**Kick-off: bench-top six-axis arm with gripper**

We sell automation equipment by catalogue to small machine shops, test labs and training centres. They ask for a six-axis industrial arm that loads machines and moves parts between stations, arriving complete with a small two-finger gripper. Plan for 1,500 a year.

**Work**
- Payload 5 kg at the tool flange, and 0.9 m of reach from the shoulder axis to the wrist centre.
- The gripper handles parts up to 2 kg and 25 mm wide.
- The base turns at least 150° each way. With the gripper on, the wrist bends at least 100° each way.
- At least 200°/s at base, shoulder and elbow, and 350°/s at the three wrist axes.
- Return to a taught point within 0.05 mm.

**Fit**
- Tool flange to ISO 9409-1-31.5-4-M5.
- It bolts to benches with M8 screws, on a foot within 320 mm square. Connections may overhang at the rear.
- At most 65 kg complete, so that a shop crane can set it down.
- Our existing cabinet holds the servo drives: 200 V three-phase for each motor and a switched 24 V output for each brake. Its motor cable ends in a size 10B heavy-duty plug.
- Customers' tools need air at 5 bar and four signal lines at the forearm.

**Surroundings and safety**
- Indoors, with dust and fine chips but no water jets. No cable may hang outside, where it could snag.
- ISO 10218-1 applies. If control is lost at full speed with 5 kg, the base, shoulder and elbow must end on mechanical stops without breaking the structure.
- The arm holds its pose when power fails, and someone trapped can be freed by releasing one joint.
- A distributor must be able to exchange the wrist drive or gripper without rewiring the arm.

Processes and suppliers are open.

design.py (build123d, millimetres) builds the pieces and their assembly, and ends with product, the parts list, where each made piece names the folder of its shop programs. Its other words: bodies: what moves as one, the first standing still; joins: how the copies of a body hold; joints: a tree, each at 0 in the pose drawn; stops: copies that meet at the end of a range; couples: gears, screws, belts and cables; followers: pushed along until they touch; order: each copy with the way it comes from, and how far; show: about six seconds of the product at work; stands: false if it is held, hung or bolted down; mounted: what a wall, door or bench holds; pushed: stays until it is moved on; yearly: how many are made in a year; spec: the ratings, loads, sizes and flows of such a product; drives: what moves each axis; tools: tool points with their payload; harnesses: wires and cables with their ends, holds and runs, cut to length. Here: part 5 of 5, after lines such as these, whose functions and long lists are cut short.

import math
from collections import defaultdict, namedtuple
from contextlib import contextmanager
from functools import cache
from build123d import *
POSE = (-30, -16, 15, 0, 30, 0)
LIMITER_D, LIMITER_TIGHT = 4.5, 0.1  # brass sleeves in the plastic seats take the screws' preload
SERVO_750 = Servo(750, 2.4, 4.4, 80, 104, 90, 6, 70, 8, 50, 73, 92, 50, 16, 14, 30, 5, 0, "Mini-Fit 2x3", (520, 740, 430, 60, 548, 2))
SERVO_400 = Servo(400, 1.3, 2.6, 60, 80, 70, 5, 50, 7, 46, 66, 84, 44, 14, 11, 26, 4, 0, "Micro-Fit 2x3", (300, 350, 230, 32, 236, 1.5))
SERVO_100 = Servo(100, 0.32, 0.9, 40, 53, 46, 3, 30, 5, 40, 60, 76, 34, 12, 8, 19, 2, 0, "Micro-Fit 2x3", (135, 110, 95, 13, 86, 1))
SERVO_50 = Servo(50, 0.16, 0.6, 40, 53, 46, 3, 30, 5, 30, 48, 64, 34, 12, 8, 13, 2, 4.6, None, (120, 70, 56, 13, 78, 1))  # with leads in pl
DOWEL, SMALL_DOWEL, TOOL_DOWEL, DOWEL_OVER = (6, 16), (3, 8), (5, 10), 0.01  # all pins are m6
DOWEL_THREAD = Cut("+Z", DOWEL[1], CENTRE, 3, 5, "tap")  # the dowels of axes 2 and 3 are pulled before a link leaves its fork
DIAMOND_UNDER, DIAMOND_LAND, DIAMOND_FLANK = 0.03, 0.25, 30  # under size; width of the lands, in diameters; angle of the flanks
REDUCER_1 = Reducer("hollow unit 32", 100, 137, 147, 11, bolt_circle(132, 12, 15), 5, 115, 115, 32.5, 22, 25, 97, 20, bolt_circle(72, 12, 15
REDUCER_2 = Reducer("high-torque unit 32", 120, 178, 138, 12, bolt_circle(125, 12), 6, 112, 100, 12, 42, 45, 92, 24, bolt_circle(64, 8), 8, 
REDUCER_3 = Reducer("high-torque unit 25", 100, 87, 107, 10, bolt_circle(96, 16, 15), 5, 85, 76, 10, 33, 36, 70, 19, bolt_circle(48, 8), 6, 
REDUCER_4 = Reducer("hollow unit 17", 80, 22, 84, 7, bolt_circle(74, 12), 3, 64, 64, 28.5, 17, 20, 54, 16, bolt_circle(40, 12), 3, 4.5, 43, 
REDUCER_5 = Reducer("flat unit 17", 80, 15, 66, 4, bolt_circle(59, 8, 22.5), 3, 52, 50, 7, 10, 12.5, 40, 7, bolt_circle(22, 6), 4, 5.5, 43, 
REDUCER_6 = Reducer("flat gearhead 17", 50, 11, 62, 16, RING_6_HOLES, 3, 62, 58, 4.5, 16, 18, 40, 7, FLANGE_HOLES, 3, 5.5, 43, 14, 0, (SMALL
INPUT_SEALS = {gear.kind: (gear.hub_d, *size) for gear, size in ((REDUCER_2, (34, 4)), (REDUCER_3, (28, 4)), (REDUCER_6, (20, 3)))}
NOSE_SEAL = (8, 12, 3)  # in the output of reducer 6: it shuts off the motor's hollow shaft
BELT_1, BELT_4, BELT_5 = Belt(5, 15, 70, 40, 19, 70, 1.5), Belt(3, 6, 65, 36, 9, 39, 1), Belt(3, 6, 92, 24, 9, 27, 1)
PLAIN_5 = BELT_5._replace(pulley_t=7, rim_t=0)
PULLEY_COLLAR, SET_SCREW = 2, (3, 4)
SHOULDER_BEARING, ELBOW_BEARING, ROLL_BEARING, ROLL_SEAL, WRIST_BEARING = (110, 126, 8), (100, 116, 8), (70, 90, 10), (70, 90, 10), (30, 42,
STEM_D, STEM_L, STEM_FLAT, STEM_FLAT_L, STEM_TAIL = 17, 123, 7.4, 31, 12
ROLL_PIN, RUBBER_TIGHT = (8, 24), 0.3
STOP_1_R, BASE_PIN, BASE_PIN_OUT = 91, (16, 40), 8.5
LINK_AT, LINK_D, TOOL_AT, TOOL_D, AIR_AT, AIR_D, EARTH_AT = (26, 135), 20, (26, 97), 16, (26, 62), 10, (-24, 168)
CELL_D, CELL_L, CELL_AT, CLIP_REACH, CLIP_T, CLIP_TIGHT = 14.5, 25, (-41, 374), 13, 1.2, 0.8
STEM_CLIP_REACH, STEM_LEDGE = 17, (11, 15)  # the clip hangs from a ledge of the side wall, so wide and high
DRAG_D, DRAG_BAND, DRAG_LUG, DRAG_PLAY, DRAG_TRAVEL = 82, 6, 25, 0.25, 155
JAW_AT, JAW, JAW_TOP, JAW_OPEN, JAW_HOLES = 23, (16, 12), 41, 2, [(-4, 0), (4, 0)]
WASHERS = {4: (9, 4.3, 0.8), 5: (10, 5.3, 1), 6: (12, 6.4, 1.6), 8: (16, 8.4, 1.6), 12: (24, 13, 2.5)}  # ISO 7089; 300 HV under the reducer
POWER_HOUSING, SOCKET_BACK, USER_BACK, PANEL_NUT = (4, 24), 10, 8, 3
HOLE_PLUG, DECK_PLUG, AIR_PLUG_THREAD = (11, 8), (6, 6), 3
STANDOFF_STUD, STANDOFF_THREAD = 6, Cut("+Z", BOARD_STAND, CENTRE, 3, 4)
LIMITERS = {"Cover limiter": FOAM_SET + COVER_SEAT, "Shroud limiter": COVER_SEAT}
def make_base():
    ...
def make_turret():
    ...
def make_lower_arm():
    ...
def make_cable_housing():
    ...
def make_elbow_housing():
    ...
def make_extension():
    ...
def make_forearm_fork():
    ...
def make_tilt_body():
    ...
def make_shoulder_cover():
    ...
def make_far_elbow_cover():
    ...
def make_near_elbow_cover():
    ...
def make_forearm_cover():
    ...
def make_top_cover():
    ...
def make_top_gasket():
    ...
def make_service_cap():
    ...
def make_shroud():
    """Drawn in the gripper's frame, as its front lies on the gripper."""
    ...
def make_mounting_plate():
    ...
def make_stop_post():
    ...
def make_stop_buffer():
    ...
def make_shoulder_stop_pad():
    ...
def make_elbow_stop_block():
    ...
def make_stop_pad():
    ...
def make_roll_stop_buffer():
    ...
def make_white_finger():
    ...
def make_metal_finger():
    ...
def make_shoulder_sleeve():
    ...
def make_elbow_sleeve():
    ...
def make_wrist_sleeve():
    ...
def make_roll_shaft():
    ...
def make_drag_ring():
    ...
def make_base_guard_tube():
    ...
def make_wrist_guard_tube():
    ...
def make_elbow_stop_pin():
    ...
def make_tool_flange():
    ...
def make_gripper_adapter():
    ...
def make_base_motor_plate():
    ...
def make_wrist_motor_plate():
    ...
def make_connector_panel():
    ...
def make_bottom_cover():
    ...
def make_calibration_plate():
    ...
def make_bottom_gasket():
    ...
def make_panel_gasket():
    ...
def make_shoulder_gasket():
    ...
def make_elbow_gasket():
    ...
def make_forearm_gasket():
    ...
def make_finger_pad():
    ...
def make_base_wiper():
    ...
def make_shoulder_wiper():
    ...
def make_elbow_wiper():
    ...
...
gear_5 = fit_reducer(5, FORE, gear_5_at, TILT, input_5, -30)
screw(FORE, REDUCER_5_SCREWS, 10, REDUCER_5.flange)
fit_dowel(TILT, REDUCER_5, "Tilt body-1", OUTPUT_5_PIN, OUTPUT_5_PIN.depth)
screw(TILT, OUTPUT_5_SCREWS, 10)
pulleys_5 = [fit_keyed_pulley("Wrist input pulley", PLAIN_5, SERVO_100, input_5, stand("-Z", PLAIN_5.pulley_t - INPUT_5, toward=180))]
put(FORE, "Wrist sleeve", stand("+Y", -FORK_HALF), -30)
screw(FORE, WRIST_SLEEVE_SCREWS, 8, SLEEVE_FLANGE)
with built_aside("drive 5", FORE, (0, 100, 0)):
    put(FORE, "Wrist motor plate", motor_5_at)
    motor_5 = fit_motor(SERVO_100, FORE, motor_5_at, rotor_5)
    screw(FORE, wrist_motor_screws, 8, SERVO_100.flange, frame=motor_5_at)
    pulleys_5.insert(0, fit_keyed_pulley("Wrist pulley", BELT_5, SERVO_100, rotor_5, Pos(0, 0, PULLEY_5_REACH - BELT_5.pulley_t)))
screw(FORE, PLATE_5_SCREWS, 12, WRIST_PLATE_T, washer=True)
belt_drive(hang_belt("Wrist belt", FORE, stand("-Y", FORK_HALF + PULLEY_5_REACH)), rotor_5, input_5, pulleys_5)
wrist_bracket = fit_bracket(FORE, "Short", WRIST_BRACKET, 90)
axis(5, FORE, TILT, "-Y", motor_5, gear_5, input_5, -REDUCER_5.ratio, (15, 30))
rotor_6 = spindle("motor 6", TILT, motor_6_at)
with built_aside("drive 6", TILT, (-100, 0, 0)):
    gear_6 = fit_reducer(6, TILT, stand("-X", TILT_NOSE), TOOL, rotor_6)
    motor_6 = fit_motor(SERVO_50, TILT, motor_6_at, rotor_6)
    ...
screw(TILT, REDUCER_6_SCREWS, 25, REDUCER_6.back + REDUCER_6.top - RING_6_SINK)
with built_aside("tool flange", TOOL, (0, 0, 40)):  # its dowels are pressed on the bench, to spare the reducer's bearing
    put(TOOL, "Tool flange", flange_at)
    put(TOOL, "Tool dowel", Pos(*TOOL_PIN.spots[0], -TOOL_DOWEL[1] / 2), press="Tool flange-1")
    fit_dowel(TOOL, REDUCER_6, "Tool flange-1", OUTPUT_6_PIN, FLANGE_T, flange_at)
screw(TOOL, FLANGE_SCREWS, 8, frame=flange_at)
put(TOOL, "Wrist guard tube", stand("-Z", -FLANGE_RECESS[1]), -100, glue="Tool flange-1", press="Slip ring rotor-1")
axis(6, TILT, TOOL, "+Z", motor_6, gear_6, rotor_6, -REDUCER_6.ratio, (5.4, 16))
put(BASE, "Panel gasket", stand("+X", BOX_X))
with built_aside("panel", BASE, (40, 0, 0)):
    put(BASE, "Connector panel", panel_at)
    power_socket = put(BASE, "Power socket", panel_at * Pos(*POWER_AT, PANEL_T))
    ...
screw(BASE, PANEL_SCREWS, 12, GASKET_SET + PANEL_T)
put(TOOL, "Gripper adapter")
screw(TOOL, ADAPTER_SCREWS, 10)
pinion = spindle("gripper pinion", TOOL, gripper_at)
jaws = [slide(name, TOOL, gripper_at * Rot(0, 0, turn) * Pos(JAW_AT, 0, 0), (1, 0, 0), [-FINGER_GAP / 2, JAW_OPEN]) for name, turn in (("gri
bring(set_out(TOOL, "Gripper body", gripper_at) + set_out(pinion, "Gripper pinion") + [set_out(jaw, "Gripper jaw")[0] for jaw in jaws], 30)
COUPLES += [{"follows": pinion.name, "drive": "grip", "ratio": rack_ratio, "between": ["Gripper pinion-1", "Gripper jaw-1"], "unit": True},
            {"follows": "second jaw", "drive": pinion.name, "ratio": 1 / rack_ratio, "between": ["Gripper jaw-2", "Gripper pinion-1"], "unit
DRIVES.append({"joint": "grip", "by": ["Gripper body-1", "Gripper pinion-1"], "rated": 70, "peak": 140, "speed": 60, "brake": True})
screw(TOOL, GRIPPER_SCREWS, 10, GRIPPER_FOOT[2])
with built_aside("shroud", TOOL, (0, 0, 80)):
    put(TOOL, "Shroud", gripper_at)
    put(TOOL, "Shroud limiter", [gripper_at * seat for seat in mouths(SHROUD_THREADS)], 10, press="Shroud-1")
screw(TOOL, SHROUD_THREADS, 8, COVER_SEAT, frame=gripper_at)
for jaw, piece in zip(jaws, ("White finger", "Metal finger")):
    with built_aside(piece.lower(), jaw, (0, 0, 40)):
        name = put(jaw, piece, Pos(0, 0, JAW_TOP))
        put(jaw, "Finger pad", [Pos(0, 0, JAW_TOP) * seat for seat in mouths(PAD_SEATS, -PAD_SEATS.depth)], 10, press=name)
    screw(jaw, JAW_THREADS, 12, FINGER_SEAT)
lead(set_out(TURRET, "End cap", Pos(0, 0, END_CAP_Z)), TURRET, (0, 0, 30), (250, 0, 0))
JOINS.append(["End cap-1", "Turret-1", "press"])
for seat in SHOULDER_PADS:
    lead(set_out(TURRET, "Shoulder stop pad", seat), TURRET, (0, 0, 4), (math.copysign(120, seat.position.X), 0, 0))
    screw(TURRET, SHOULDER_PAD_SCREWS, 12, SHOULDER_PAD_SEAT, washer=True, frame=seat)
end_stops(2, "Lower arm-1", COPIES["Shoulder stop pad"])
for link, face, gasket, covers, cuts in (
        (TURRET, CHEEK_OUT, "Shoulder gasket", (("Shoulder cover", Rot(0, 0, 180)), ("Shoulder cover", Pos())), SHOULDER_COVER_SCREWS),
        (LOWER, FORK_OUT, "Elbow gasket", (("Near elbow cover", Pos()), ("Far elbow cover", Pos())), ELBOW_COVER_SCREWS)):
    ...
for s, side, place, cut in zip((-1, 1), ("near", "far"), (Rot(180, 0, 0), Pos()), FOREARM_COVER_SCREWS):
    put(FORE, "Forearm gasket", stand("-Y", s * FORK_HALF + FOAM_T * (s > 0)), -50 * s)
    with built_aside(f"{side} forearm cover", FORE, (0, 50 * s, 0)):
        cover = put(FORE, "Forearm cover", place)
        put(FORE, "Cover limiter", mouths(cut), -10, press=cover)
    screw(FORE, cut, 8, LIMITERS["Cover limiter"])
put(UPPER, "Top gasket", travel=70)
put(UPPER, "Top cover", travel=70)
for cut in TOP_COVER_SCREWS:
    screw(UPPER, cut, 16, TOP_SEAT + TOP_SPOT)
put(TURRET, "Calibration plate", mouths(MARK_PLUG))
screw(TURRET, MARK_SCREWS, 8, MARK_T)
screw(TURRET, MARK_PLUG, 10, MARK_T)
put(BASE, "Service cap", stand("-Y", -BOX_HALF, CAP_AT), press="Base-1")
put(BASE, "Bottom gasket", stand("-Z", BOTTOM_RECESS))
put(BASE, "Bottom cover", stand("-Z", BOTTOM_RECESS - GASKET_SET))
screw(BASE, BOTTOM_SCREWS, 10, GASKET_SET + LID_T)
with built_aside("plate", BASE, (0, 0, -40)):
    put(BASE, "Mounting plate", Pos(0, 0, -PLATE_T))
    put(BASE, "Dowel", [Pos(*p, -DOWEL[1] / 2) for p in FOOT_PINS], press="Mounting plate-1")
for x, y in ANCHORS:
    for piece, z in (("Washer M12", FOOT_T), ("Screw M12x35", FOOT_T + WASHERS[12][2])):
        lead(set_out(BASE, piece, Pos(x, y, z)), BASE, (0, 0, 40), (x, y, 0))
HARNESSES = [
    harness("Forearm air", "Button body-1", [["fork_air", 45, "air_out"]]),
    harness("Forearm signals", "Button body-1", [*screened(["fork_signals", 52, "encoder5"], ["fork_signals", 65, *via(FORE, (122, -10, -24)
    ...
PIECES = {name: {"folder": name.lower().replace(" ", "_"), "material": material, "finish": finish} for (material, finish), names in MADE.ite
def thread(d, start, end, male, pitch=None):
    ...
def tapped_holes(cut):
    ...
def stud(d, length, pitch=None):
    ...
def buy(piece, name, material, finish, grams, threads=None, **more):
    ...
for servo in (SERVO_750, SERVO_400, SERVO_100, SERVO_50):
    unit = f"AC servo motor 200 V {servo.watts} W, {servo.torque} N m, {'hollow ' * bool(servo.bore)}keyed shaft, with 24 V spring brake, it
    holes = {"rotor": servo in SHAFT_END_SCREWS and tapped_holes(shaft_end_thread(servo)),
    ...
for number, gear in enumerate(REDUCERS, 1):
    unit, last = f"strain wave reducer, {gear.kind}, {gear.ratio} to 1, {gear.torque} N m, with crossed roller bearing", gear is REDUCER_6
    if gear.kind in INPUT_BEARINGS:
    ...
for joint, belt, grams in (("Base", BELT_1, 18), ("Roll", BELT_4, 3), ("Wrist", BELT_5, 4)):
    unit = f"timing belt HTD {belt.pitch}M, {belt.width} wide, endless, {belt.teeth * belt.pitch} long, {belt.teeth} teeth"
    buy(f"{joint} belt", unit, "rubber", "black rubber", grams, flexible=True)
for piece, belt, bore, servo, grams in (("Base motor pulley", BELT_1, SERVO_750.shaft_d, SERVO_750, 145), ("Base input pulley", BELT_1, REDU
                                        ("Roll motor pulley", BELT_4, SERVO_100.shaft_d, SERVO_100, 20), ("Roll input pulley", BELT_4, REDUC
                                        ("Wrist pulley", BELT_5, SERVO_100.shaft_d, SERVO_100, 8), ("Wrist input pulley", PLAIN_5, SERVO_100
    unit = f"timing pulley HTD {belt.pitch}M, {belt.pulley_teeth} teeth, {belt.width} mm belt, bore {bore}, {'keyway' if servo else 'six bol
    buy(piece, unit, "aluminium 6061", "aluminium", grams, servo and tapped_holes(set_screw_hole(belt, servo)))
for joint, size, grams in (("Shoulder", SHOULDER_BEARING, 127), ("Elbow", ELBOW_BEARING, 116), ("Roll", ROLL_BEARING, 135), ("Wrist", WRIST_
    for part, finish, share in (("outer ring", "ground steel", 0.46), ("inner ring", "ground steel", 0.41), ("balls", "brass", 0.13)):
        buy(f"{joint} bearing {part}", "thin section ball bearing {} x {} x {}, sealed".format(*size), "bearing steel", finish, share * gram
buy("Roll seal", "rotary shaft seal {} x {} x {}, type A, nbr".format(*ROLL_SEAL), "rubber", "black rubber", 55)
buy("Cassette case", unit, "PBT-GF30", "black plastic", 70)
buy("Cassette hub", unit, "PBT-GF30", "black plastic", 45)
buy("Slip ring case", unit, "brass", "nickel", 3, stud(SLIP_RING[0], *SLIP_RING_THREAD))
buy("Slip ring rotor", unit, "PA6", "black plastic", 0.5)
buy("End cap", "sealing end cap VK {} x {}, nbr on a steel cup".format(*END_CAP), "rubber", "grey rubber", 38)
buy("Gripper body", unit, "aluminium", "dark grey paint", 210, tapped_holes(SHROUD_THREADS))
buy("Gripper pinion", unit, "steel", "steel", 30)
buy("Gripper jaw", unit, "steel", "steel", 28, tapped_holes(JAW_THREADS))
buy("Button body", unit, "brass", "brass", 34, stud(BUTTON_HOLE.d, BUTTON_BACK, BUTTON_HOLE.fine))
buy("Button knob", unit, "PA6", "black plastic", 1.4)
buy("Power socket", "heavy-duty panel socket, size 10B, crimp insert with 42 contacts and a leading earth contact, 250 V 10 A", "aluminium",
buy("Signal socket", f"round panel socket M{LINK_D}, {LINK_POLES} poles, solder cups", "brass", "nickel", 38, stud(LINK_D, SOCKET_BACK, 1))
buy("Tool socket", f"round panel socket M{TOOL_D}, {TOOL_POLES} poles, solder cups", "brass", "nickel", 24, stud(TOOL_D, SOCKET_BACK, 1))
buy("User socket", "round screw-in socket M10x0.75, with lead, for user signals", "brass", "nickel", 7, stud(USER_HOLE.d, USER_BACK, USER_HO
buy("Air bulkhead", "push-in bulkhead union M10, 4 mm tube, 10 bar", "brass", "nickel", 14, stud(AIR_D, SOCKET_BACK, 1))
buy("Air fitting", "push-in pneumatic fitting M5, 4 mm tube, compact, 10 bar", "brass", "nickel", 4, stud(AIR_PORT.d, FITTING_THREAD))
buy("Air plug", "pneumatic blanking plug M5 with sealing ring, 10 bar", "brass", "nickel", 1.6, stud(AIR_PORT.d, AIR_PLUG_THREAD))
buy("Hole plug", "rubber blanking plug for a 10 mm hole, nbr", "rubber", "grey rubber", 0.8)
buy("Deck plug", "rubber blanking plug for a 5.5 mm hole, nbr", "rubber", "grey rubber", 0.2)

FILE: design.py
for piece, d, grams in (("Socket nut", LINK_D, 4.7), ("Tool socket nut", TOOL_D, 3.7), ("Bulkhead nut", AIR_D, 2.3)):
    buy(piece, f"panel nut M{d}x1", "brass", "nickel", grams, [thread(d, (0, 0, 0), (0, 0, PANEL_NUT), False, 1)])
buy("Backup cell", "primary lithium cell 1/2 AA, 3.6 V 1.2 Ah, with leads", "steel", "#5a3c96 plastic", 9)
buy("Cell clip", "nylon P-clip 13.5 mm, 10 wide, M4", "PA6", "black plastic", 1.2, flexible=True)
buy("Stem clip", "nylon P-clip 16 mm, 10 wide, M4", "PA6", "black plastic", 1.4, flexible=True)
buy("Standoff", "brass board pillar M3, 5 high, with a stud", "brass", "brass", 1.2, stud(3, STANDOFF_STUD) + tapped_holes(STANDOFF_THREAD))
PIECES["Set screw"] = {"bought": "ISO4026 M{}x{}".format(*SET_SCREW)}
for piece, (d, length) in (("Base stop pin", BASE_PIN), ("Roll stop pin", ROLL_PIN), ("Drag pin", DOWEL)):
    buy(piece, f"hardened dowel pin {d} m6 x {length}, steel, ISO 8734", "bearing steel", "ground steel", 0.00785 * math.pi * d * d / 4 * length)
for piece, (d, length), puller, grams in (("Diamond dowel", DOWEL, "", 2.9), ("Pull dowel", DOWEL, f", M{DOWEL_THREAD.d} pulling thread", 2.6), ("Small dowel", SMALL_DOWEL, "", 0.4)):
    buy(piece, f"hardened diamond locating pin {d} m6 x {length}, head {d - DIAMOND_UNDER:g}, lands {DIAMOND_LAND * d:g}{puller}, steel", "bearing steel", "ground steel", grams)
for piece, length in LIMITERS.items():
    buy(piece, f"knurled brass compression limiter for M3, {LIMITER_D} x {length}", "brass", "brass", 0.06 * length)
for piece, size in (("Dowel", DOWEL), ("Tool dowel", TOOL_DOWEL)):
    PIECES[piece] = {"bought": "ISO2338 {}x{}".format(*size)}
for d in WASHERS:
    PIECES[f"Washer M{d}"] = {"bought": f"ISO7089 M{d}", "finish": "blackened steel" if d > 5 else "stainless steel"}
for piece in COPIES:  # class 12.9 at the reducers. Those on plastics go in dry; the others with thread locker, which also seals the holes that go through
    if piece.startswith("Screw"):
        PIECES[piece] = {"bought": piece.replace("Screw", "ISO4762"), "finish": "zinc steel" if piece[7] in "345" and piece != "Screw M4x8" else "blackened steel"}


def copies(piece, shape):
    return [PLACE[name] * shape for name in COPIES[piece]]


def go(seconds, angles, **more):
    return {"move": {**{f"axis {k}": angle - now for k, (angle, now) in enumerate(zip(angles, POSE), 1)}, **more}, "seconds": seconds}


if __name__ == "__main__":
    assembly = Compound(children=[
        *copies("Base", make_base()),  # Base
        *copies("Turret", make_turret()),  # Turret
        *copies("Lower arm", make_lower_arm()),  # Lower arm
        *copies("Cable housing", make_cable_housing()),  # Cable housing
        *copies("Elbow housing", make_elbow_housing()),  # Elbow housing
        *copies("Extension", make_extension()),  # Extension
        *copies("Forearm fork", make_forearm_fork()),  # Forearm fork
        *copies("Tilt body", make_tilt_body()),  # Tilt body
        *copies("Shoulder cover", make_shoulder_cover()),  # Shoulder cover
        *copies("Far elbow cover", make_far_elbow_cover()),  # Far elbow cover
        *copies("Near elbow cover", make_near_elbow_cover()),  # Near elbow cover
        *copies("Top cover", make_top_cover()),  # Top cover
        *copies("Forearm cover", make_forearm_cover()),  # Forearm cover
        *copies("Shroud", make_shroud()),  # Shroud
        *copies("Service cap", make_service_cap()),  # Service cap
        *copies("Mounting plate", make_mounting_plate()),  # Mounting plate
        *copies("Metal finger", make_metal_finger()),  # Metal finger
        *copies("Gripper adapter", make_gripper_adapter()),  # Gripper adapter
        *copies("White finger", make_white_finger()),  # White finger
        *copies("Base guard tube", make_base_guard_tube()),  # Base guard tube
        *copies("Shoulder sleeve", make_shoulder_sleeve()),  # Shoulder sleeve
        *copies("Elbow sleeve", make_elbow_sleeve()),  # Elbow sleeve
        *copies("Wrist sleeve", make_wrist_sleeve()),  # Wrist sleeve
        *copies("Roll shaft", make_roll_shaft()),  # Roll shaft
        *copies("Tool flange", make_tool_flange()),  # Tool flange
        *copies("Stop post", make_stop_post()),  # Stop post
        *copies("Elbow stop pin", make_elbow_stop_pin()),  # Elbow stop pin

        *copies("Elbow stop block", make_elbow_stop_block()),  # Elbow stop block
        *copies("Wrist guard tube", make_wrist_guard_tube()),  # Wrist guard tube
        *copies("Calibration plate", make_calibration_plate()),  # Calibration plate
        *copies("Base motor plate", make_base_motor_plate()),  # Base motor plate
        *copies("Wrist motor plate", make_wrist_motor_plate()),  # Wrist motor plate
        *copies("Cable carrier", make_cable_carrier()),  # Cable carrier
        *copies("Hub cable bracket", make_hub_cable_bracket()),  # Hub cable bracket
        *copies("Long cable bracket", make_long_cable_bracket()),  # Long cable bracket
        *copies("Short cable bracket", make_short_cable_bracket()),  # Short cable bracket
        *copies("Connector panel", make_connector_panel()),  # Connector panel
        *copies("Bottom cover", make_bottom_cover()),  # Bottom cover
        *copies("Wiper plate", make_wiper_plate()),  # Wiper plate
        *copies("Bottom gasket", make_bottom_gasket()),  # Bottom gasket
        *copies("Panel gasket", make_panel_gasket()),  # Panel gasket
        *copies("Shoulder gasket", make_shoulder_gasket()),  # Shoulder gasket
        *copies("Elbow gasket", make_elbow_gasket()),  # Elbow gasket
        *copies("Forearm gasket", make_forearm_gasket()),  # Forearm gasket
        *copies("Top gasket", make_top_gasket()),  # Top gasket
        *copies("Finger pad", make_finger_pad()),  # Finger pad
        *copies("Drag ring", make_drag_ring()),  # Drag ring
        *copies("Stop buffer", make_stop_buffer()),  # Stop buffer
        *copies("Shoulder stop pad", make_shoulder_stop_pad()),  # Shoulder stop pad
        *copies("Stop pad", make_stop_pad()),  # Stop pad
        *copies("Roll stop buffer", make_roll_stop_buffer()),  # Roll stop buffer
        *copies("Feedback board", make_feedback_board()),  # Feedback board
        *copies("Base wiper", make_base_wiper()),  # Base wiper
        *copies("Shoulder wiper", make_shoulder_wiper()),  # Shoulder wiper
        *copies("Elbow wiper", make_elbow_wiper()),  # Elbow wiper
        *copies("Roll wiper", make_roll_wiper()),  # Roll wiper
        *copies("Motor 750 case", make_motor_case(SERVO_750)),  # Motor 750 case
        *copies("Motor 750 stator", make_motor_stator(SERVO_750)),  # Motor 750 stator
        *copies("Motor 750 rotor", make_motor_rotor(SERVO_750)),  # Motor 750 rotor
        *copies("Motor 750 bearings", make_motor_bearings(SERVO_750)),  # Motor 750 bearings
        *copies("Motor 750 brake", make_motor_brake(SERVO_750)),  # Motor 750 brake
        *copies("Motor 750 encoder", make_motor_encoder(SERVO_750)),  # Motor 750 encoder
        *copies("Motor 400 case", make_motor_case(SERVO_400)),  # Motor 400 case
        *copies("Motor 400 stator", make_motor_stator(SERVO_400)),  # Motor 400 stator
        *copies("Motor 400 rotor", make_motor_rotor(SERVO_400)),  # Motor 400 rotor
        *copies("Motor 400 bearings", make_motor_bearings(SERVO_400)),  # Motor 400 bearings
        *copies("Motor 400 brake", make_motor_brake(SERVO_400)),  # Motor 400 brake
        *copies("Motor 400 encoder", make_motor_encoder(SERVO_400)),  # Motor 400 encoder
        *copies("Motor 100 case", make_motor_case(SERVO_100)),  # Motor 100 case
        *copies("Motor 100 stator", make_motor_stator(SERVO_100)),  # Motor 100 stator
        *copies("Motor 100 rotor", make_motor_rotor(SERVO_100)),  # Motor 100 rotor
        *copies("Motor 100 bearings", make_motor_bearings(SERVO_100)),  # Motor 100 bearings
        *copies("Motor 100 brake", make_motor_brake(SERVO_100)),  # Motor 100 brake
        *copies("Motor 100 encoder", make_motor_encoder(SERVO_100)),  # Motor 100 encoder
        *copies("Motor 50 case", make_motor_case(SERVO_50)),  # Motor 50 case
        *copies("Motor 50 stator", make_motor_stator(SERVO_50)),  # Motor 50 stator
        *copies("Motor 50 rotor", make_motor_rotor(SERVO_50)),  # Motor 50 rotor
        *copies("Motor 50 bearings", make_motor_bearings(SERVO_50)),  # Motor 50 bearings
        *copies("Motor 50 brake", make_motor_brake(SERVO_50)),  # Motor 50 brake
        *copies("Motor 50 encoder", make_motor_encoder(SERVO_50)),  # Motor 50 encoder
        *copies("Reducer 1 ring", make_reducer_ring(REDUCER_1)),  # Reducer 1 ring
        *copies("Reducer 1 output", make_reducer_output(REDUCER_1)),  # Reducer 1 output
        *copies("Reducer 1 rollers", make_reducer_rollers(REDUCER_1)),  # Reducer 1 rollers
        *copies("Reducer 1 wave generator", make_wave_generator(REDUCER_1)),  # Reducer 1 wave generator
        *copies("Reducer 1 input bearings", make_input_bearings(REDUCER_1)),  # Reducer 1 input bearings
        *copies("Reducer 2 ring", make_reducer_ring(REDUCER_2)),  # Reducer 2 ring
        *copies("Reducer 2 output", make_reducer_output(REDUCER_2)),  # Reducer 2 output
        *copies("Reducer 2 rollers", make_reducer_rollers(REDUCER_2)),  # Reducer 2 rollers
        *copies("Reducer 2 wave generator", make_wave_generator(REDUCER_2)),  # Reducer 2 wave generator
        *copies("Reducer 2 input seal", make_lip_seal(INPUT_SEALS[REDUCER_2.kind])),  # Reducer 2 input seal
        *copies("Reducer 3 ring", make_reducer_ring(REDUCER_3)),  # Reducer 3 ring
        *copies("Reducer 3 output", make_reducer_output(REDUCER_3)),  # Reducer 3 output
        *copies("Reducer 3 rollers", make_reducer_rollers(REDUCER_3)),  # Reducer 3 rollers
        *copies("Reducer 3 wave generator", make_wave_generator(REDUCER_3)),  # Reducer 3 wave generator
        *copies("Reducer 3 input seal", make_lip_seal(INPUT_SEALS[REDUCER_3.kind])),  # Reducer 3 input seal
        *copies("Reducer 4 ring", make_reducer_ring(REDUCER_4)),  # Reducer 4 ring
        *copies("Reducer 4 output", make_reducer_output(REDUCER_4)),  # Reducer 4 output
        *copies("Reducer 4 rollers", make_reducer_rollers(REDUCER_4)),  # Reducer 4 rollers
        *copies("Reducer 4 wave generator", make_wave_generator(REDUCER_4)),  # Reducer 4 wave generator
        *copies("Reducer 4 input bearings", make_input_bearings(REDUCER_4)),  # Reducer 4 input bearings
        *copies("Reducer 5 ring", make_reducer_ring(REDUCER_5)),  # Reducer 5 ring
        *copies("Reducer 5 output", make_reducer_output(REDUCER_5)),  # Reducer 5 output
        *copies("Reducer 5 rollers", make_reducer_rollers(REDUCER_5)),  # Reducer 5 rollers
        *copies("Reducer 5 wave generator", make_wave_generator(REDUCER_5)),  # Reducer 5 wave generator
        *copies("Reducer 5 input bearings", make_input_bearings(REDUCER_5)),  # Reducer 5 input bearings
        *copies("Reducer 6 ring", make_reducer_ring(REDUCER_6)),  # Reducer 6 ring
        *copies("Reducer 6 output", make_reducer_output(REDUCER_6)),  # Reducer 6 output
        *copies("Reducer 6 rollers", make_reducer_rollers(REDUCER_6)),  # Reducer 6 rollers
        *copies("Reducer 6 wave generator", make_wave_generator(REDUCER_6)),  # Reducer 6 wave generator
        *copies("Reducer 6 input seal", make_lip_seal(INPUT_SEALS[REDUCER_6.kind])),  # Reducer 6 input seal
        *copies("Reducer 6 nose seal", make_lip_seal(NOSE_SEAL)),  # Reducer 6 nose seal
        *copies("Base belt", make_belt(BELT_1)),  # Base belt
        *copies("Roll belt", make_belt(BELT_4)),  # Roll belt
        *copies("Wrist belt", make_belt(BELT_5)),  # Wrist belt
        *copies("Base motor pulley", make_keyed_pulley(BELT_1, SERVO_750)),  # Base motor pulley
        *copies("Roll motor pulley", make_keyed_pulley(BELT_4, SERVO_100)),  # Roll motor pulley
        *copies("Wrist pulley", make_keyed_pulley(BELT_5, SERVO_100)),  # Wrist pulley
        *copies("Wrist input pulley", make_keyed_pulley(PLAIN_5, SERVO_100)),  # Wrist input pulley
        *copies("Base input pulley", make_hollow_pulley(BELT_1, REDUCER_1)),  # Base input pulley
        *copies("Roll input pulley", make_hollow_pulley(BELT_4, REDUCER_4)),  # Roll input pulley
        *copies("Elbow bearing outer ring", make_outer_ring(ELBOW_BEARING)),  # Elbow bearing outer ring
        *copies("Elbow bearing inner ring", make_inner_ring(ELBOW_BEARING)),  # Elbow bearing inner ring
        *copies("Elbow bearing balls", make_ball_cage(ELBOW_BEARING)),  # Elbow bearing balls
        *copies("Roll bearing outer ring", make_outer_ring(ROLL_BEARING)),  # Roll bearing outer ring
        *copies("Roll bearing inner ring", make_inner_ring(ROLL_BEARING)),  # Roll bearing inner ring
        *copies("Roll bearing balls", make_ball_cage(ROLL_BEARING)),  # Roll bearing balls
        *copies("Wrist bearing outer ring", make_outer_ring(WRIST_BEARING)),  # Wrist bearing outer ring
        *copies("Wrist bearing inner ring", make_inner_ring(WRIST_BEARING)),  # Wrist bearing inner ring
        *copies("Wrist bearing balls", make_ball_cage(WRIST_BEARING)),  # Wrist bearing balls
        *copies("Shoulder bearing outer ring", make_outer_ring(SHOULDER_BEARING)),  # Shoulder bearing outer ring
        *copies("Shoulder bearing inner ring", make_inner_ring(SHOULDER_BEARING)),  # Shoulder bearing inner ring
        *copies("Shoulder bearing balls", make_ball_cage(SHOULDER_BEARING)),  # Shoulder bearing balls
        *copies("Cassette case", make_cassette_case()),  # Cassette case
        *copies("Cassette hub", make_cassette_hub()),  # Cassette hub
        *copies("Slip ring case", make_slip_ring_case()),  # Slip ring case
        *copies("Slip ring rotor", make_slip_ring_rotor()),  # Slip ring rotor
        *copies("Roll seal", make_lip_seal(ROLL_SEAL)),  # Roll seal
        *copies("End cap", make_end_cap()),  # End cap
        *copies("Gripper body", make_gripper_body()),  # Gripper body
        *copies("Gripper pinion", make_gripper_pinion()),  # Gripper pinion
        *copies("Gripper jaw", make_gripper_jaw()),  # Gripper jaw
        *copies("Button body", make_button_body()),  # Button body
        *copies("Button knob", make_button_knob()),  # Button knob
        *copies("Power socket", make_power_socket()),  # Power socket
        *copies("Signal socket", make_signal_socket()),  # Signal socket

        *copies("Tool socket", make_tool_socket()),  # Tool socket
        *copies("User socket", make_user_socket()),  # User socket
        *copies("Air bulkhead", make_air_bulkhead()),  # Air bulkhead
        *copies("Air fitting", make_air_fitting()),  # Air fitting
        *copies("Air plug", make_air_plug()),  # Air plug
        *copies("Hole plug", make_hole_plug(*HOLE_PLUG)),  # Hole plug
        *copies("Deck plug", make_hole_plug(*DECK_PLUG)),  # Deck plug
        *copies("Backup cell", make_backup_cell()),  # Backup cell
        *copies("Cell clip", make_clip(CELL_D, CLIP_REACH)),  # Cell clip
        *copies("Stem clip", make_clip(STEM_D, STEM_CLIP_REACH)),  # Stem clip
        *copies("Standoff", make_standoff()),  # Standoff
        *copies("Cover limiter", make_limiter(LIMITERS["Cover limiter"])),  # Cover limiter
        *copies("Shroud limiter", make_limiter(LIMITERS["Shroud limiter"])),  # Shroud limiter
        *copies("Set screw", make_set_screw()),  # Set screw
        *copies("Socket nut", make_panel_nut(LINK_D)),  # Socket nut
        *copies("Tool socket nut", make_panel_nut(TOOL_D)),  # Tool socket nut
        *copies("Bulkhead nut", make_panel_nut(AIR_D)),  # Bulkhead nut
        *copies("Base stop pin", make_dowel(*BASE_PIN)),  # Base stop pin
        *copies("Roll stop pin", make_dowel(*ROLL_PIN)),  # Roll stop pin
        *copies("Dowel", make_dowel(*DOWEL)),  # Dowel
        *copies("Diamond dowel", make_diamond_dowel(*DOWEL)),  # Diamond dowel
        *copies("Pull dowel", make_diamond_dowel(*DOWEL, [DOWEL_THREAD])),  # Pull dowel
        *copies("Drag pin", make_dowel(*DOWEL)),  # Drag pin
        *copies("Small dowel", make_diamond_dowel(*SMALL_DOWEL)),  # Small dowel
        *copies("Tool dowel", make_dowel(*TOOL_DOWEL)),  # Tool dowel
        *copies("Washer M4", make_washer(4)),  # Washer M4
        *copies("Washer M5", make_washer(5)),  # Washer M5
        *copies("Washer M6", make_washer(6)),  # Washer M6
        *copies("Washer M8", make_washer(8)),  # Washer M8
        *copies("Washer M12", make_washer(12)),  # Washer M12
        *copies("Screw M3x5", make_screw(3, 5)),  # Screw M3x5
        *copies("Screw M3x8", make_screw(3, 8)),  # Screw M3x8
        *copies("Screw M3x10", make_screw(3, 10)),  # Screw M3x10
        *copies("Screw M3x12", make_screw(3, 12)),  # Screw M3x12
        *copies("Screw M3x16", make_screw(3, 16)),  # Screw M3x16
        *copies("Screw M3x25", make_screw(3, 25)),  # Screw M3x25
        *copies("Screw M4x6", make_screw(4, 6)),  # Screw M4x6
        *copies("Screw M4x8", make_screw(4, 8)),  # Screw M4x8
        *copies("Screw M4x10", make_screw(4, 10)),  # Screw M4x10
        *copies("Screw M4x12", make_screw(4, 12)),  # Screw M4x12
        *copies("Screw M4x16", make_screw(4, 16)),  # Screw M4x16
        *copies("Screw M4x25", make_screw(4, 25)),  # Screw M4x25
        *copies("Screw M5x10", make_screw(5, 10)),  # Screw M5x10
        *copies("Screw M5x12", make_screw(5, 12)),  # Screw M5x12
        *copies("Screw M5x14", make_screw(5, 14)),  # Screw M5x14
        *copies("Screw M5x16", make_screw(5, 16)),  # Screw M5x16
        *copies("Screw M5x20", make_screw(5, 20)),  # Screw M5x20
        *copies("Screw M5x25", make_screw(5, 25)),  # Screw M5x25
        *copies("Screw M5x35", make_screw(5, 35)),  # Screw M5x35
        *copies("Screw M6x10", make_screw(6, 10)),  # Screw M6x10
        *copies("Screw M6x14", make_screw(6, 14)),  # Screw M6x14
        *copies("Screw M6x20", make_screw(6, 20)),  # Screw M6x20
        *copies("Screw M6x25", make_screw(6, 25)),  # Screw M6x25
        *copies("Screw M8x25", make_screw(8, 25)),  # Screw M8x25
        *copies("Screw M8x70", make_screw(8, 70)),  # Screw M8x70
        *copies("Screw M12x35", make_screw(12, 35)),  # Screw M12x35
    ])

product = {
    "name": "Six-axis industrial arm, 5 kg, 0.9 m",
    "yearly": 1500,
    "pieces": PIECES,
    "bodies": BODIES,
    "joins": JOINS,
    "joints": sorted(JOINTS, key=lambda joint: not joint["name"].startswith("axis")),
    "couples": COUPLES,
    "followers": [{"joint": drag.name, "between": ["Drag ring-1", "Roll stop buffer-1"], "pushed": True}],
    "stops": [{"joint": drag.name, "at": s * DRAG_TRAVEL, "between": drag_pair} for s in (-1, 1)] + STOPS,
    "drives": DRIVES,
    "tools": [{"on": "Tool flange-1", "at": spot(TOOL.frame, 0, 0, 0), "payload_kg": 5}],
    "harnesses": HARNESSES,
    "order": ORDER,
    "show": [go(1.2, (-70, 50, 10, 0, 30, -90), grip=JAW_OPEN), {"move": {"grip": -8}, "seconds": 0.4}, go(0.9, (-60, 5, -5, 0, 85, 0)),
             go(1.5, (105, 30, -45, 90, -60, 200)), {"move": {"grip": JAW_OPEN}, "seconds": 0.4}, go(1.6, POSE, grip=0)],
    "stands": False,
    "mounted": ["Mounting plate-1"],
    "spec": {"grams": 57700},
}
